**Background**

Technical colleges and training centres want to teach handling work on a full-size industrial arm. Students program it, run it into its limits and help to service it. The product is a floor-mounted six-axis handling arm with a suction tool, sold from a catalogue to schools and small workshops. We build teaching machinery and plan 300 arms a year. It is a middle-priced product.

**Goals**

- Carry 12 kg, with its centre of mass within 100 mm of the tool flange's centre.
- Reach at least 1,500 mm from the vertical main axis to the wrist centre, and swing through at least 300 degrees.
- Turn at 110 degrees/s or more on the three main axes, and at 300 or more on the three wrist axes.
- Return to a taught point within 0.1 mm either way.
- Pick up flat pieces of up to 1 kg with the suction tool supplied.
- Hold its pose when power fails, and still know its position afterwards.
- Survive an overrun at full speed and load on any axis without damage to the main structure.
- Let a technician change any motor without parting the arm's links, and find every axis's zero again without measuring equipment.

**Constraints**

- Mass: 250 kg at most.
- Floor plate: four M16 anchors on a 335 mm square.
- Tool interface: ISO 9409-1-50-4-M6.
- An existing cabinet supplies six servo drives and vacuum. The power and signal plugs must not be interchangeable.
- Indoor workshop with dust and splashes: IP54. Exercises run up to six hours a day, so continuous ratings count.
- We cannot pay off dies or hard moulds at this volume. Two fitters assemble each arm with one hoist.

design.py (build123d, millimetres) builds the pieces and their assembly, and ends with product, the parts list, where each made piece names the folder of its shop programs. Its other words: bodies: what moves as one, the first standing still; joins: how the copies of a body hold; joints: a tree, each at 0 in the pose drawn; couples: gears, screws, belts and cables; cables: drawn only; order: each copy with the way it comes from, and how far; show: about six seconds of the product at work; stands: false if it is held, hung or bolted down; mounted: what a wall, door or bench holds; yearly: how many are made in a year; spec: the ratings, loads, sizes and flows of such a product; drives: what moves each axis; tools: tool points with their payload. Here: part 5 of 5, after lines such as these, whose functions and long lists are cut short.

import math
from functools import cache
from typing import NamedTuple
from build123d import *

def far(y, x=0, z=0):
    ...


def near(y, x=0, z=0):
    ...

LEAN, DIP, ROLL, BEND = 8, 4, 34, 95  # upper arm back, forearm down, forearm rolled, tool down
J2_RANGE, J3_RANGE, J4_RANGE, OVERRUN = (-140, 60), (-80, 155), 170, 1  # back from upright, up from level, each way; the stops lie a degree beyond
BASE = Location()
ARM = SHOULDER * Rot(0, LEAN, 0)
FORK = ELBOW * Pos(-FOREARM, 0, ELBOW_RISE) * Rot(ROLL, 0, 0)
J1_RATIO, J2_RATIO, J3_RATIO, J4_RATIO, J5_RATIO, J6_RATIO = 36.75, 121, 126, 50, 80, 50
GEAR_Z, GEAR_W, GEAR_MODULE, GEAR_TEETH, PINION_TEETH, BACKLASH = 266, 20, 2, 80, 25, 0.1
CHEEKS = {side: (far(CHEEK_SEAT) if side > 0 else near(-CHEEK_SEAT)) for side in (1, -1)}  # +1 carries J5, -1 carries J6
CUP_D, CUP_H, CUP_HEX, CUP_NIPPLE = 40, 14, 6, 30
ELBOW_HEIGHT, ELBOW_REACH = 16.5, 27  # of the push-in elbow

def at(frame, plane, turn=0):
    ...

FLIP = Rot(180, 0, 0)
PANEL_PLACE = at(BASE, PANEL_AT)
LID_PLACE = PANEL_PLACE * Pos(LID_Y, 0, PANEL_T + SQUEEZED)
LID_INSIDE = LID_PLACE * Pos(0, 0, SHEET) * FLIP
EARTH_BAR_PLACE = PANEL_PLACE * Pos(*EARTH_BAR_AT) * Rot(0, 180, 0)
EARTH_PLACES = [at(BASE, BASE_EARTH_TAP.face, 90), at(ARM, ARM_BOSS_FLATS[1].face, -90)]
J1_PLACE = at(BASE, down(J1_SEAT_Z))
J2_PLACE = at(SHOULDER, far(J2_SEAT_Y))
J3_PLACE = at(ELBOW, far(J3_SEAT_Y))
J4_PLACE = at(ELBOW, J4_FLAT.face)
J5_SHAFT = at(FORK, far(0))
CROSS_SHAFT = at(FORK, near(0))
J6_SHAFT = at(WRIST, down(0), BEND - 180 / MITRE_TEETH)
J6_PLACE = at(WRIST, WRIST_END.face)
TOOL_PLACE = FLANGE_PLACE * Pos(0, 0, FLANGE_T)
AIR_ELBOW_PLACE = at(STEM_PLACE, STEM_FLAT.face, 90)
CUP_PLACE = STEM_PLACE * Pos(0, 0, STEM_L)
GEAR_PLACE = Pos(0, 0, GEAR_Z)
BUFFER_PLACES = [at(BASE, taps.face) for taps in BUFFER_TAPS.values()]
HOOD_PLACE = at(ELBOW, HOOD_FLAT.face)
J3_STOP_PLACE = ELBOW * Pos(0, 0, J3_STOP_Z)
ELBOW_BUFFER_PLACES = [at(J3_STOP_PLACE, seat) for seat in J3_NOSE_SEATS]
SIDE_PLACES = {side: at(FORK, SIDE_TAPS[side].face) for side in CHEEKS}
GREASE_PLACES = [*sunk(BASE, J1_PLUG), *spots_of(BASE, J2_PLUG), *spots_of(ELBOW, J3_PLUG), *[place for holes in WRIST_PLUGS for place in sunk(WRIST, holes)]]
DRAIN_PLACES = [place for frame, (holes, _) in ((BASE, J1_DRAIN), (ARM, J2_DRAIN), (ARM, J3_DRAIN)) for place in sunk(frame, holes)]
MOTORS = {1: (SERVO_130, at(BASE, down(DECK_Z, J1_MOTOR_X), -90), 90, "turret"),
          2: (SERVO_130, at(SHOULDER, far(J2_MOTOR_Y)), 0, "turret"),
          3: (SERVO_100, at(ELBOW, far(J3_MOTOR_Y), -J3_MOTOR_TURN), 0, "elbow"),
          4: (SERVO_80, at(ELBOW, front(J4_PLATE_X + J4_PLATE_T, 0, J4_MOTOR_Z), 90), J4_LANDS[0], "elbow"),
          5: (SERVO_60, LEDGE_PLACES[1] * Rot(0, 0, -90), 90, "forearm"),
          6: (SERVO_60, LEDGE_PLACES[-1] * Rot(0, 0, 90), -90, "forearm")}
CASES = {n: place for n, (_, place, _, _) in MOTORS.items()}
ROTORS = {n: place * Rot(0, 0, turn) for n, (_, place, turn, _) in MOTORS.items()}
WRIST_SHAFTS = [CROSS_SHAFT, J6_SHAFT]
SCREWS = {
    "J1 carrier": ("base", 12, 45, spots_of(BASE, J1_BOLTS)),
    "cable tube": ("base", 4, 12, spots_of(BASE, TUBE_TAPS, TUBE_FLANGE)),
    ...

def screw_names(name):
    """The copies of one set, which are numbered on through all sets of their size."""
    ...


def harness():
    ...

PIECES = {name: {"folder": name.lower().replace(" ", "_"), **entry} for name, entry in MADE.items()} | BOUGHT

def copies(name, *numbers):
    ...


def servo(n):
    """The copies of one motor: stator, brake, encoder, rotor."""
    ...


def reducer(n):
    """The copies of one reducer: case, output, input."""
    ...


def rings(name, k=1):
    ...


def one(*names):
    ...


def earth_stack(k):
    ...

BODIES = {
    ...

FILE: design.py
    "wrist": [*one("Wrist body", "Trunnion", "Support bearing inner ring", "Shaft seal", "O-ring 66", "O-ring 68"), reducer(5)[1], reducer(6)[0], "Dowel 5-2", "Thin O-ring 70-2",
              *copies("Shaft bearing outer ring", 1, 2, 3, 4, 5), *copies("Circlip", 1, 2), *copies("Grease ring", 4, 5), *copies("Grease plug", 4, 5)],
    "cross shaft": [*one("Wrist shaft", "Mitre gear", "Key 4x12", "Set screw M4"), *copies("Shaft bearing inner ring", 1, 2), "Key 5x16-4", "Plain pulley 24-2", "Set screw M5-4"],
    "J6 shaft": ["Wrist shaft-2", "Mitre gear-2", "Key 4x12-2", "Set screw M4-2", *copies("Shaft bearing inner ring", 3, 4), "Key 5x16-5", reducer(6)[2], *one("J6 spacer", "J6 washer")],
    "flange": [reducer(6)[1], "Dowel 5-3", *one("O-ring 34", "Tool flange", "Dowel 6", "Tool plate", "Stem", "Air elbow", "Cup fitting", "Suction cup")],
}


def way(place):
    return [round(v, 6) for v in place.z_axis.direction]


def spot(place):
    return [round(v, 4) for v in place.position]


def hinge(name, on, moves, place, *ends):
    return {"name": name, "type": "hinge", "on": on, "moves": moves, "at": spot(place), "axis": way(place)} | ({"range": list(ends)} if ends else {})


def drive(n, rated, peak, speed, **more):
    return {"joint": f"J{n}", "by": [servo(n)[0], servo(n)[3]], "rated": rated, "peak": peak, "speed": speed, "brake": True, **more}


def geared(follows, n, ratio, meets=1):
    return {"follows": follows, "drive": f"J{n}", "ratio": ratio, "between": [reducer(n)[2], reducer(n)[meets]], "unit": True}


def put(names, place, travel):
    """From the side that the place's z looks at."""
    return {"put": [names] if isinstance(names, str) else names, "from": way(place), "travel": travel}


def fasten(name, travel=0):
    _, _, length, places = SCREWS[name]
    return put(screw_names(name), places[0], travel or length + 20)


def group(name, first, *steps):
    return {"group": name, "steps": [{"put": [first] if isinstance(first, str) else first}, *steps]}


def plug(kind, k, travel=30):
    place = (GREASE_PLACES if kind == "Grease" else DRAIN_PLACES)[k - 1]
    return [put(f"{kind} ring-{k}", place, travel), put(f"{kind} plug-{k}", place, travel)]


def cap_on(name, k, fitting):
    """With its fitting, which the lock nut holds from behind."""
    return [group(name.lower(), f"{name}-1", put(fitting, FAR, 20), put(f"Gland nut-{k}", NEAR, 15)), put(f"@{name.lower()}", FAR, 40)]


def swivel(k):
    return [f"Swivel body-{k}", f"Swivel socket-{k}"]


def earthed(k):
    return [put(name, EARTH_PLACES[k - 1], 90 if k == 2 else 140) for name in earth_stack(k)]


def belt_on(n):
    """The slack belt is looped round its motor's pulley on the bench. It goes in with the motor, slides sideways onto the driven pulley,
    which has no flanges, and is tightened by sliding the motor's plate."""
    return {"put": [f"J{n} belt-1"], "in_place": "wound"}


def tied(name):
    """The tab is tied to its lines before it is screwed down."""
    return group(f"{name.lower()} tab", f"{name} tab-1", {"put": [f"{name} tie-1"], "in_place": "tied"})


def moves(*legs):
    """A path of (place, length): each leg runs along its place's z."""
    return [[length * v for v in way(place)] for place, length in legs]


def across(shaft):
    """Looks out of the key seat of a shaft along z."""
    return shaft * Rot(0, 90, 0)


def pulley_on(shaft, key, pulley, set_screw):
    return [put(key, across(shaft), 15), put(pulley, shaft, 45), put(set_screw, across(shaft), 30)]


def wrist_motor(n):
    k = n - 4
    return [group(f"J{n} motor", servo(n), put(f"Wrist motor plate-{k}", CASES[n], 45), fasten(f"J{n} motor", 130), *pulley_on(ROTORS[n], f"Key 5x16-{k}", f"Pulley 24-{k}", f"Set screw M5-{k}"), belt_on(n)),
            put(f"@J{n} motor", CASES[n], 170), fasten(f"J{n} plate", 45)]


def shaft_with_bearings(name, k):
    shaft = WRIST_SHAFTS[k - 1]
    return group(name, f"Wrist shaft-{k}", put(rings("Shaft bearing", 2 * k - 1), shaft * FLIP, 40), put(rings("Shaft bearing", 2 * k), shaft, 50), put(f"Key 4x12-{k}", across(shaft), 15))


ABOVE, BELOW = BASE, FLIP
FAR, NEAR = at(BASE, far(0)), at(BASE, near(0))
AHEAD = J4_PLACE

ORDER = [
    {"put": ["Base-1"]}, put("J1 stop-1", ABOVE, 60), put("J1 stop sleeve-1", ABOVE, 80), put("Dowel 8-1", ABOVE, 30), *plug("Drain", 1, 50),
    group("J1 reducer", reducer(1), put("Centre gear-1", ABOVE, 30), fasten("centre gear", 45), put(rings("Gear bearing"), ABOVE, 30), put("O-ring 200-1", ABOVE, 80)),
    group("turret", "Turret-1", put("Tube seal-1", BELOW, 130), put("@J1 reducer", BELOW, 120), fasten("J1 case"), put("O-ring 100-1", BELOW, 20),
          *[put(f"Buffer-{k}", place, 25) for k, place in enumerate(BUFFER_PLACES, 1)], put([*copies("Power gland", 1, 2), *copies("Encoder gland", 1, 2)], ABOVE, 20)),
    put("@turret", ABOVE, 60), fasten("J1 carrier", 220),
    group("cable tube", "Cable tube-1", put("O-ring 60-1", ABOVE, 180)), put("@cable tube", BELOW, 340), fasten("cable tube", 180), *plug("Grease", 1),
    group("J1 motor", servo(1), put("O-ring 110-1", CASES[1], 60), put("Key 8x32-1", across(ROTORS[1]), 20), put("Pinion-1", CASES[1], 60), put("End washer-1", CASES[1], 25), fasten("pinion")),
    put("@J1 motor", ABOVE, 90), fasten("J1 motor", 220),

    put("O-ring 170-1", FAR, 60), put(reducer(2)[:2], FAR, 90), fasten("J2 case"), put("O-ring 70-1", FAR, 20),
    group("upper arm", "Upper arm-1", put(copies("Dowel 8", 2, 3), NEAR, 30), *plug("Drain", 2), *plug("Drain", 3)), put("@upper arm", FAR, 120), fasten("J2 carrier", 130),
    group("J2 motor", servo(2), put("O-ring 110-2", FAR, 60), put("Key 8x32-2", across(ROTORS[2]), 20), put(reducer(2)[2], FAR, 60), fasten("J2 input", 130)),
    put("@J2 motor", NEAR, 170), fasten("J2 motor", 220), *plug("Grease", 2),

    group("elbow", "Elbow housing-1", put("O-ring 125-1", FAR, 80), put(reducer(3)[:2], FAR, 110), fasten("J3 case", 90), put("O-ring 50-1", FAR, 40)),
    put("@elbow", NEAR, 80), fasten("J3 carrier", 130),

    group("J3 stop", "J3 stop-1", *[step for k, place in enumerate(ELBOW_BUFFER_PLACES, 1) for step in (put(f"Elbow buffer-{k}", place, 20), fasten(f"J3 buffer {k}", 70))]),
    put("@J3 stop", J3_STOP_PLACE * FLIP, 70), fasten("J3 stop"),
    group("J3 motor", servo(3), put("O-ring 95-1", FAR, 60), put("Key 6x25-1", across(ROTORS[3]), 20), put(reducer(3)[2], FAR, 60), fasten("J3 input", 120)),
    put("@J3 motor", NEAR, 150), fasten("J3 motor", 180), *plug("Grease", 3, 180),

    group("J4 reducer", reducer(4), put("J4 pulley-1", AHEAD * FLIP, 20), fasten("J4 pulley")), put("@J4 reducer", AHEAD, 90),
    group("collar", "Collar-1", put("Collar seal-1", AHEAD, 25), put("J4 stop-1", AHEAD, 40)), put("@collar", AHEAD, 40), fasten("collar"),
    group("J4 motor", servo(4), put("J4 motor plate-1", AHEAD, 50), fasten("J4 motor", 140), *pulley_on(ROTORS[4], "Key 6x20-1", "Pulley 30-1", "Set screw M5-5"), belt_on(4)),
    put("@J4 motor", AHEAD * FLIP, 190), fasten("J4 plate", 160),
    group("J4 hub", "J4 hub-1", put("Seal sleeve-1", AHEAD * FLIP, 30), put("Dowel 5-1", AHEAD * FLIP, 20), put("Dowel 8-4", AHEAD, 20)),
    put("@J4 hub", AHEAD, 45), fasten("J4 hub", 70), put("Cable sleeve-1", AHEAD, 150), fasten("sleeve", 40),
    group("neck", "Neck-1", put("Dowel 5-4", AHEAD, 20)), put("@neck", AHEAD, 30), fasten("neck"), put("Forearm-1", AHEAD, 30), fasten("fork", 480),

    # The lines are drawn through here, with caps, fittings and conduits threaded on, and get their motor plugs afterwards.
    # Sheet covers without a gasket are bedded in a flange sealant that stays soft; it is no piece here
    tied("Base"), put("@base tab", PANEL_PLACE, 170), fasten("base tab", 120), *earthed(1), fasten("base earth", 140),
    # The connector plate is wired 250 mm outside the base. As it goes home, the service loop is laid in through the open sole.
    group("connectors", "Connector plate-1", put(["Power socket-1", "Encoder socket-1"], PANEL_PLACE, 30), fasten("sockets", 40), put("Air union-1", PANEL_PLACE, 40),
          put("Earth bar-1", EARTH_BAR_PLACE, 20), put(copies("Toothed washer", 5, 6), EARTH_BAR_PLACE, 20), fasten("earth bar")),
    put("Panel gasket-1", PANEL_PLACE, 20), put("@connectors", PANEL_PLACE, 250), fasten("panel", 50), put("Sole plate-1", BELOW, 30), fasten("sole plate"),
    *cap_on("Duct cover", 1, "Cable gland-1"), fasten("duct cover", 60), *cap_on("Shoulder cap", 2, swivel(1)), *cap_on("Elbow cap", 3, swivel(2)), fasten("arm caps", 100),
    *cap_on("Port cap", 4, "Cable gland-2"), fasten("port cap", 80), put(one("Shoulder conduit", "Elbow conduit"), FAR, 40),
    {"put": ["Cable clip-1"], "path": moves((FAR, 2), (across(ARM), 14), (FAR, 90))}, fasten("clip", 90), *earthed(2), fasten("arm earth", 90),
    tied("Neck"), {"put": ["@neck tab"], "path": moves((AHEAD, 40), (J5_SHAFT, 150))}, fasten("neck tab", 480),
    put("Air union-2", FORK, 30), put("Fork plate-1", AHEAD, 260), fasten("fork plate", 260),  # the air tube is pushed home while both cheeks are open

    group("input cover", "Input cover-1", put("Input seal-1", J5_SHAFT * FLIP, 30)),
    group("J5 reducer", reducer(5), put(rings("Shaft bearing", 5), J5_SHAFT * FLIP, 20), put(rings("Shaft bearing", 6), J5_SHAFT, 45),
          put("O-ring 66-1", J5_SHAFT * FLIP, 20), put("Thin O-ring 70-1", J5_SHAFT, 45), put("@input cover", J5_SHAFT, 50)),
    group("wrist body", "Wrist body-1", put("Dowel 5-2", J5_SHAFT, 20)), put("@wrist body", AHEAD, 150), put("@J5 reducer", J5_SHAFT, 60), fasten("J5 case", 50), fasten("J5 output", 160),
    shaft_with_bearings("J6 shaft", 2), put("@J6 shaft", J6_PLACE, 100), put("Circlip-2", J6_PLACE, 50),
    {"put": ["Mitre gear-2"], "path": moves((J6_PLACE, -20), (CROSS_SHAFT, 130))}, put("Set screw M4-2", across(J6_SHAFT), 100),
    shaft_with_bearings("cross shaft", 1),
    group("trunnion", "Trunnion-1", put("@cross shaft", CROSS_SHAFT, 80), put("Circlip-1", CROSS_SHAFT, 50), put("Shaft seal-1", CROSS_SHAFT, 40), put("Mitre gear-1", CROSS_SHAFT * FLIP, 30),
          put("Set screw M4-1", across(CROSS_SHAFT), 50), put(rings("Support bearing"), CROSS_SHAFT, 45), put("O-ring 68-1", CROSS_SHAFT * FLIP, 45)),
    put("@trunnion", CROSS_SHAFT, 100), fasten("trunnion", 70),
    put("Bearing cap-1", CROSS_SHAFT, 60), fasten("bearing cap", 60),
    *pulley_on(J5_SHAFT, "Key 5x16-3", "Plain pulley 24-1", "Set screw M5-3"), *pulley_on(CROSS_SHAFT, "Key 5x16-4", "Plain pulley 24-2", "Set screw M5-4"),
    *wrist_motor(5), *wrist_motor(6),
    put("J6 spacer-1", J6_PLACE, 45), put("Key 5x16-5", across(J6_SHAFT), 15), put("Thin O-ring 70-2", J6_PLACE, 30), put(reducer(6), J6_PLACE, 45), fasten("J6 case"),
    put("J6 washer-1", J6_PLACE, 20), fasten("J6 input"), put("O-ring 34-1", J6_PLACE, 20),
    group("tool flange", "Tool flange-1", put("Dowel 5-3", J6_PLACE * FLIP, 20)), put("@tool flange", J6_PLACE, 20), fasten("tool flange"), *plug("Grease", 4), *plug("Grease", 5),

    group("battery", "Battery lid-1", put(copies("Standoff", 1, 2, 3, 4), LID_PLACE, 20), put("Battery board-1", LID_INSIDE, 20), fasten("board")),
    put("Lid gasket-1", PANEL_PLACE, 20), put("@battery", PANEL_PLACE, 50), fasten("lid", 40),
    put("Arm hatch-1", FAR, 100), fasten("hatch", 100),
    put("Motor cover gasket-1", NEAR, 180), put("Motor cover-1", NEAR, 180), fasten("motor cover", 190),
    put("Rear gasket-1", HOOD_PLACE, 60), put("Rear cover-1", HOOD_PLACE, 60), fasten("rear cover", 60),
    *[step for k, side in enumerate(CHEEKS, 1) for step in (put(f"Side gasket-{k}", SIDE_PLACES[side], 40), put(f"Side cover-{k}", SIDE_PLACES[side], 40), fasten(f"J{k + 4} cover", 45))],
    put("Eye bolt-1", FORK, 30),
    group("tool", "Tool plate-1", put("Dowel 6-1", J6_PLACE * FLIP, 20), put("Stem-1", J6_PLACE, 20), fasten("stem")), put("@tool", J6_PLACE, 20), fasten("tool plate", 290),
    put("Air elbow-1", AIR_ELBOW_PLACE, 30), put(one("Cup fitting", "Suction cup"), J6_PLACE, 25),
]


def reaching(swing, shoulder, elbow, twist, seconds):
    """A move that ends with the cup looking straight down."""
    return {"move": {"J1": swing, "J2": shoulder, "J3": elbow, "J4": -ROLL, "J5": BEND - 90 + DIP + shoulder - elbow, "J6": twist}, "seconds": seconds}


product = {
    "name": "Six-axis training workcell arm",
    "yearly": 300,
    "pieces": PIECES,
    "stands": False,
    "mounted": ["Base-1"],
    "bodies": {body: names + [screw for name, entry in SCREWS.items() if entry[0] == body for screw in screw_names(name)] for body, names in BODIES.items()},
    "joins": [
        *[[*pair, "press"] for pair in (
            ("Tube seal-1", "Turret-1"), ("Collar seal-1", "Collar-1"), ("Shaft seal-1", "Trunnion-1"), ("Input seal-1", "Input cover-1"), ("Seal sleeve-1", "J4 hub-1"),
            ("Gear bearing inner ring-1", "Centre gear-1"), ("Support bearing inner ring-1", "Trunnion-1"),
            *zip(copies("Shaft bearing inner ring", 1, 2, 3, 4, 5, 6), [*copies("Wrist shaft", 1, 1, 2, 2), *[reducer(5)[2]] * 2]),
            *zip(copies("Dowel 8", 1, 2, 3, 4), one("Base", "Upper arm", "Upper arm", "J4 hub")), *zip(copies("Dowel 5", 1, 2, 3, 4), one("J4 hub", "Wrist body", "Tool flange", "Neck")),
            ("Dowel 6-1", "Tool plate-1"), ("J1 stop-1", "Base-1"), ("J1 stop sleeve-1", "J1 stop-1"), ("J4 stop-1", "Collar-1"),
            *[(standoff, "Battery lid-1") for standoff in copies("Standoff", 1, 2, 3, 4)])],
        *[[f"{name} conduit-1", f"{fitting}-{k}", "snap"] for k, name in enumerate(("Shoulder", "Elbow"), 1) for fitting in ("Cable gland", "Swivel socket")],
        *[[f"{name} tie-1", f"{name} tab-1", "tie"] for name in ("Base", "Neck")],
    ],
    # The ranges are the controller's. J1 to J4 meet hard stops just beyond them; J5 and J6 have none.
    # With this tool the controller also keeps J6 within half a turn, for the hose's sake, and the stem clear of the upper arm
    "joints": [
        hinge("J1", "base", "turret", J1_PLACE * FLIP, -170, 170),
        hinge("J2", "turret", "upper arm", J2_PLACE * FLIP, *[LEAN - end for end in J2_RANGE[::-1]]),
        hinge("J3", "upper arm", "elbow", J3_PLACE, *[end + LEAN + DIP for end in J3_RANGE]),
        hinge("J4", "elbow", "forearm", J4_PLACE * FLIP, -J4_RANGE - ROLL, J4_RANGE - ROLL),
        hinge("J5", "forearm", "wrist", J5_SHAFT, BEND - 120, BEND + 120),
        hinge("J6", "wrist", "flange", J6_PLACE, -360, 360),
        *[hinge(f"J{n} rotor", MOTORS[n][3], f"J{n} rotor", ROTORS[n]) for n in MOTORS],
        hinge("J1 centre gear", "turret", "J1 centre gear", GEAR_PLACE * FLIP),
        hinge("J4 input", "elbow", "J4 input", J4_PLACE),
        hinge("J5 input", "forearm", "J5 input", J5_SHAFT),
        hinge("cross shaft", "wrist", "cross shaft", CROSS_SHAFT),
        hinge("J6 shaft", "wrist", "J6 shaft", J6_SHAFT),
    ],
    # Tilting J5 also rolls the mitre pair, which turns the flange by a fiftieth of the tilt until the J6 motor cancels it
    "couples": [
        geared("J1 centre gear", 1, J1_RATIO, 0),
        {"follows": "J1 rotor", "drive": "J1 centre gear", "ratio": -GEAR_TEETH / PINION_TEETH, "between": ["Pinion-1", "Centre gear-1"]},
        geared("J2 rotor", 2, -J2_RATIO),
        geared("J3 rotor", 3, -J3_RATIO),
        geared("J4 input", 4, J4_RATIO),
        {"follows": "J4 rotor", "drive": "J4 input", "between": ["Pulley 30-1", "J4 pulley-1"], "belt": "J4 belt-1"},
        geared("J5 input", 5, -J5_RATIO),
        {"follows": "J5 rotor", "drive": "J5 input", "between": ["Pulley 24-1", "Plain pulley 24-1"], "belt": "J5 belt-1"},
        geared("J6 shaft", 6, -J6_RATIO),
        {"follows": "cross shaft", "drive": "J6 shaft", "ratio": -1, "between": ["Mitre gear-1", "Mitre gear-2"]},
        {"follows": "J6 rotor", "drive": "cross shaft", "between": ["Pulley 24-2", "Plain pulley 24-2"], "belt": "J6 belt-1"},
    ],
    "drives": [drive(1, 900, 2450, 145), drive(2, 920, 2500, 130), drive(3, 412, 1029, 150), drive(4, 76, 216, 360), drive(5, 63, 137, 330), drive(6, 25, 56, 500, **{"with": "J5"})],
    # 12 kg is the arm's rating at the flange; the one 40 mm cup drawn here holds 42 N and is meant for work of up to 1 kg
    "tools": [{"on": "Tool flange-1", "at": spot(TOOL_PLACE), "payload_kg": 12}],
    # The cabinet (380 V three-phase, 7 kVA) holds six servo drives, the brake relays and the two-channel stop circuit, which cuts the drives and drops the brakes.
    # Rails:   drive outputs, up to 400 V, and 24 V 4 A for the brakes, through the power socket (16 A a pole; 36 of its 40 poles are used);
    #          5 V 1.5 A for the encoders and 24 V 60 mA for the thermal protectors, through the encoder socket (38 of 42 poles);
    #          3.6 V 1 mA back-up from the battery board; earth through the power socket's own leading contact.
    # J1, J2:  drives 1 and 2, 6 A, 18 A peak, so each phase takes two poles; 10 mm cable, 4 x 1.5 mm2 and a pair for the brake (0.9 A).
    # J3:      drive 3, 4.5 A, 13 A peak; 8 mm cable, 4 x 1 mm2 and a pair for the brake (0.8 A).
    # J4:      drive 4, 2.4 A, 7 A peak; 6 mm cable, 4 x 0.5 mm2 and a pair for the brake (0.4 A).
    # J5, J6:  drives 5 and 6, 1.4 A, 4 A peak; 6 mm cable, 4 x 0.5 mm2 and a pair for the brake (0.3 A).
    # Encoders: a shielded 6 mm cable each, of four pairs: 5 V and data to its drive's feedback input, the battery, and the motor's thermal protector to its drive's trip input.
    # Earth:   the bar on the connector plate takes one conductor a terminal: 4 mm2 from the power socket, to the base's own screw and to the upper arm's,
    #          and the six motors' earth cores, which bond turret, elbow and forearm through the motors' bare seats. One terminal is spare.
    # Vacuum:  6 mm tube from the base's union to the forearm's, then the blue 10 mm hose to the stem; its valve and switch are in the cabinet.
    "cables": harness(),
    "order": ORDER,
    "show": [reaching(-85, 25, 18, 0, 1.4), reaching(-85, 38, 4, 0, 0.8), reaching(-85, 20, 18, 0, 0.8), reaching(85, 25, 18, 120, 2), reaching(85, 42, 8, 120, 0.8),
             {"move": {f"J{n}": 0 for n in MOTORS}, "seconds": 1.6}],
    # The flow is a vacuum: its 0.6 bar lie below the air outside, not above
    "spec": {"grams": 220000, "ip": 54, "mates": [["Tool flange-1", "PCD 50"]],
             "flows": [{"of": "air", "bar": 0.6, "in": spot(CUP_PLACE * Pos(0, 0, CUP_NIPPLE + 4)), "out": spot(AIR_ELBOW_PLACE * Pos(12, 0, ELBOW_HEIGHT)), "bore": 4}]},
}
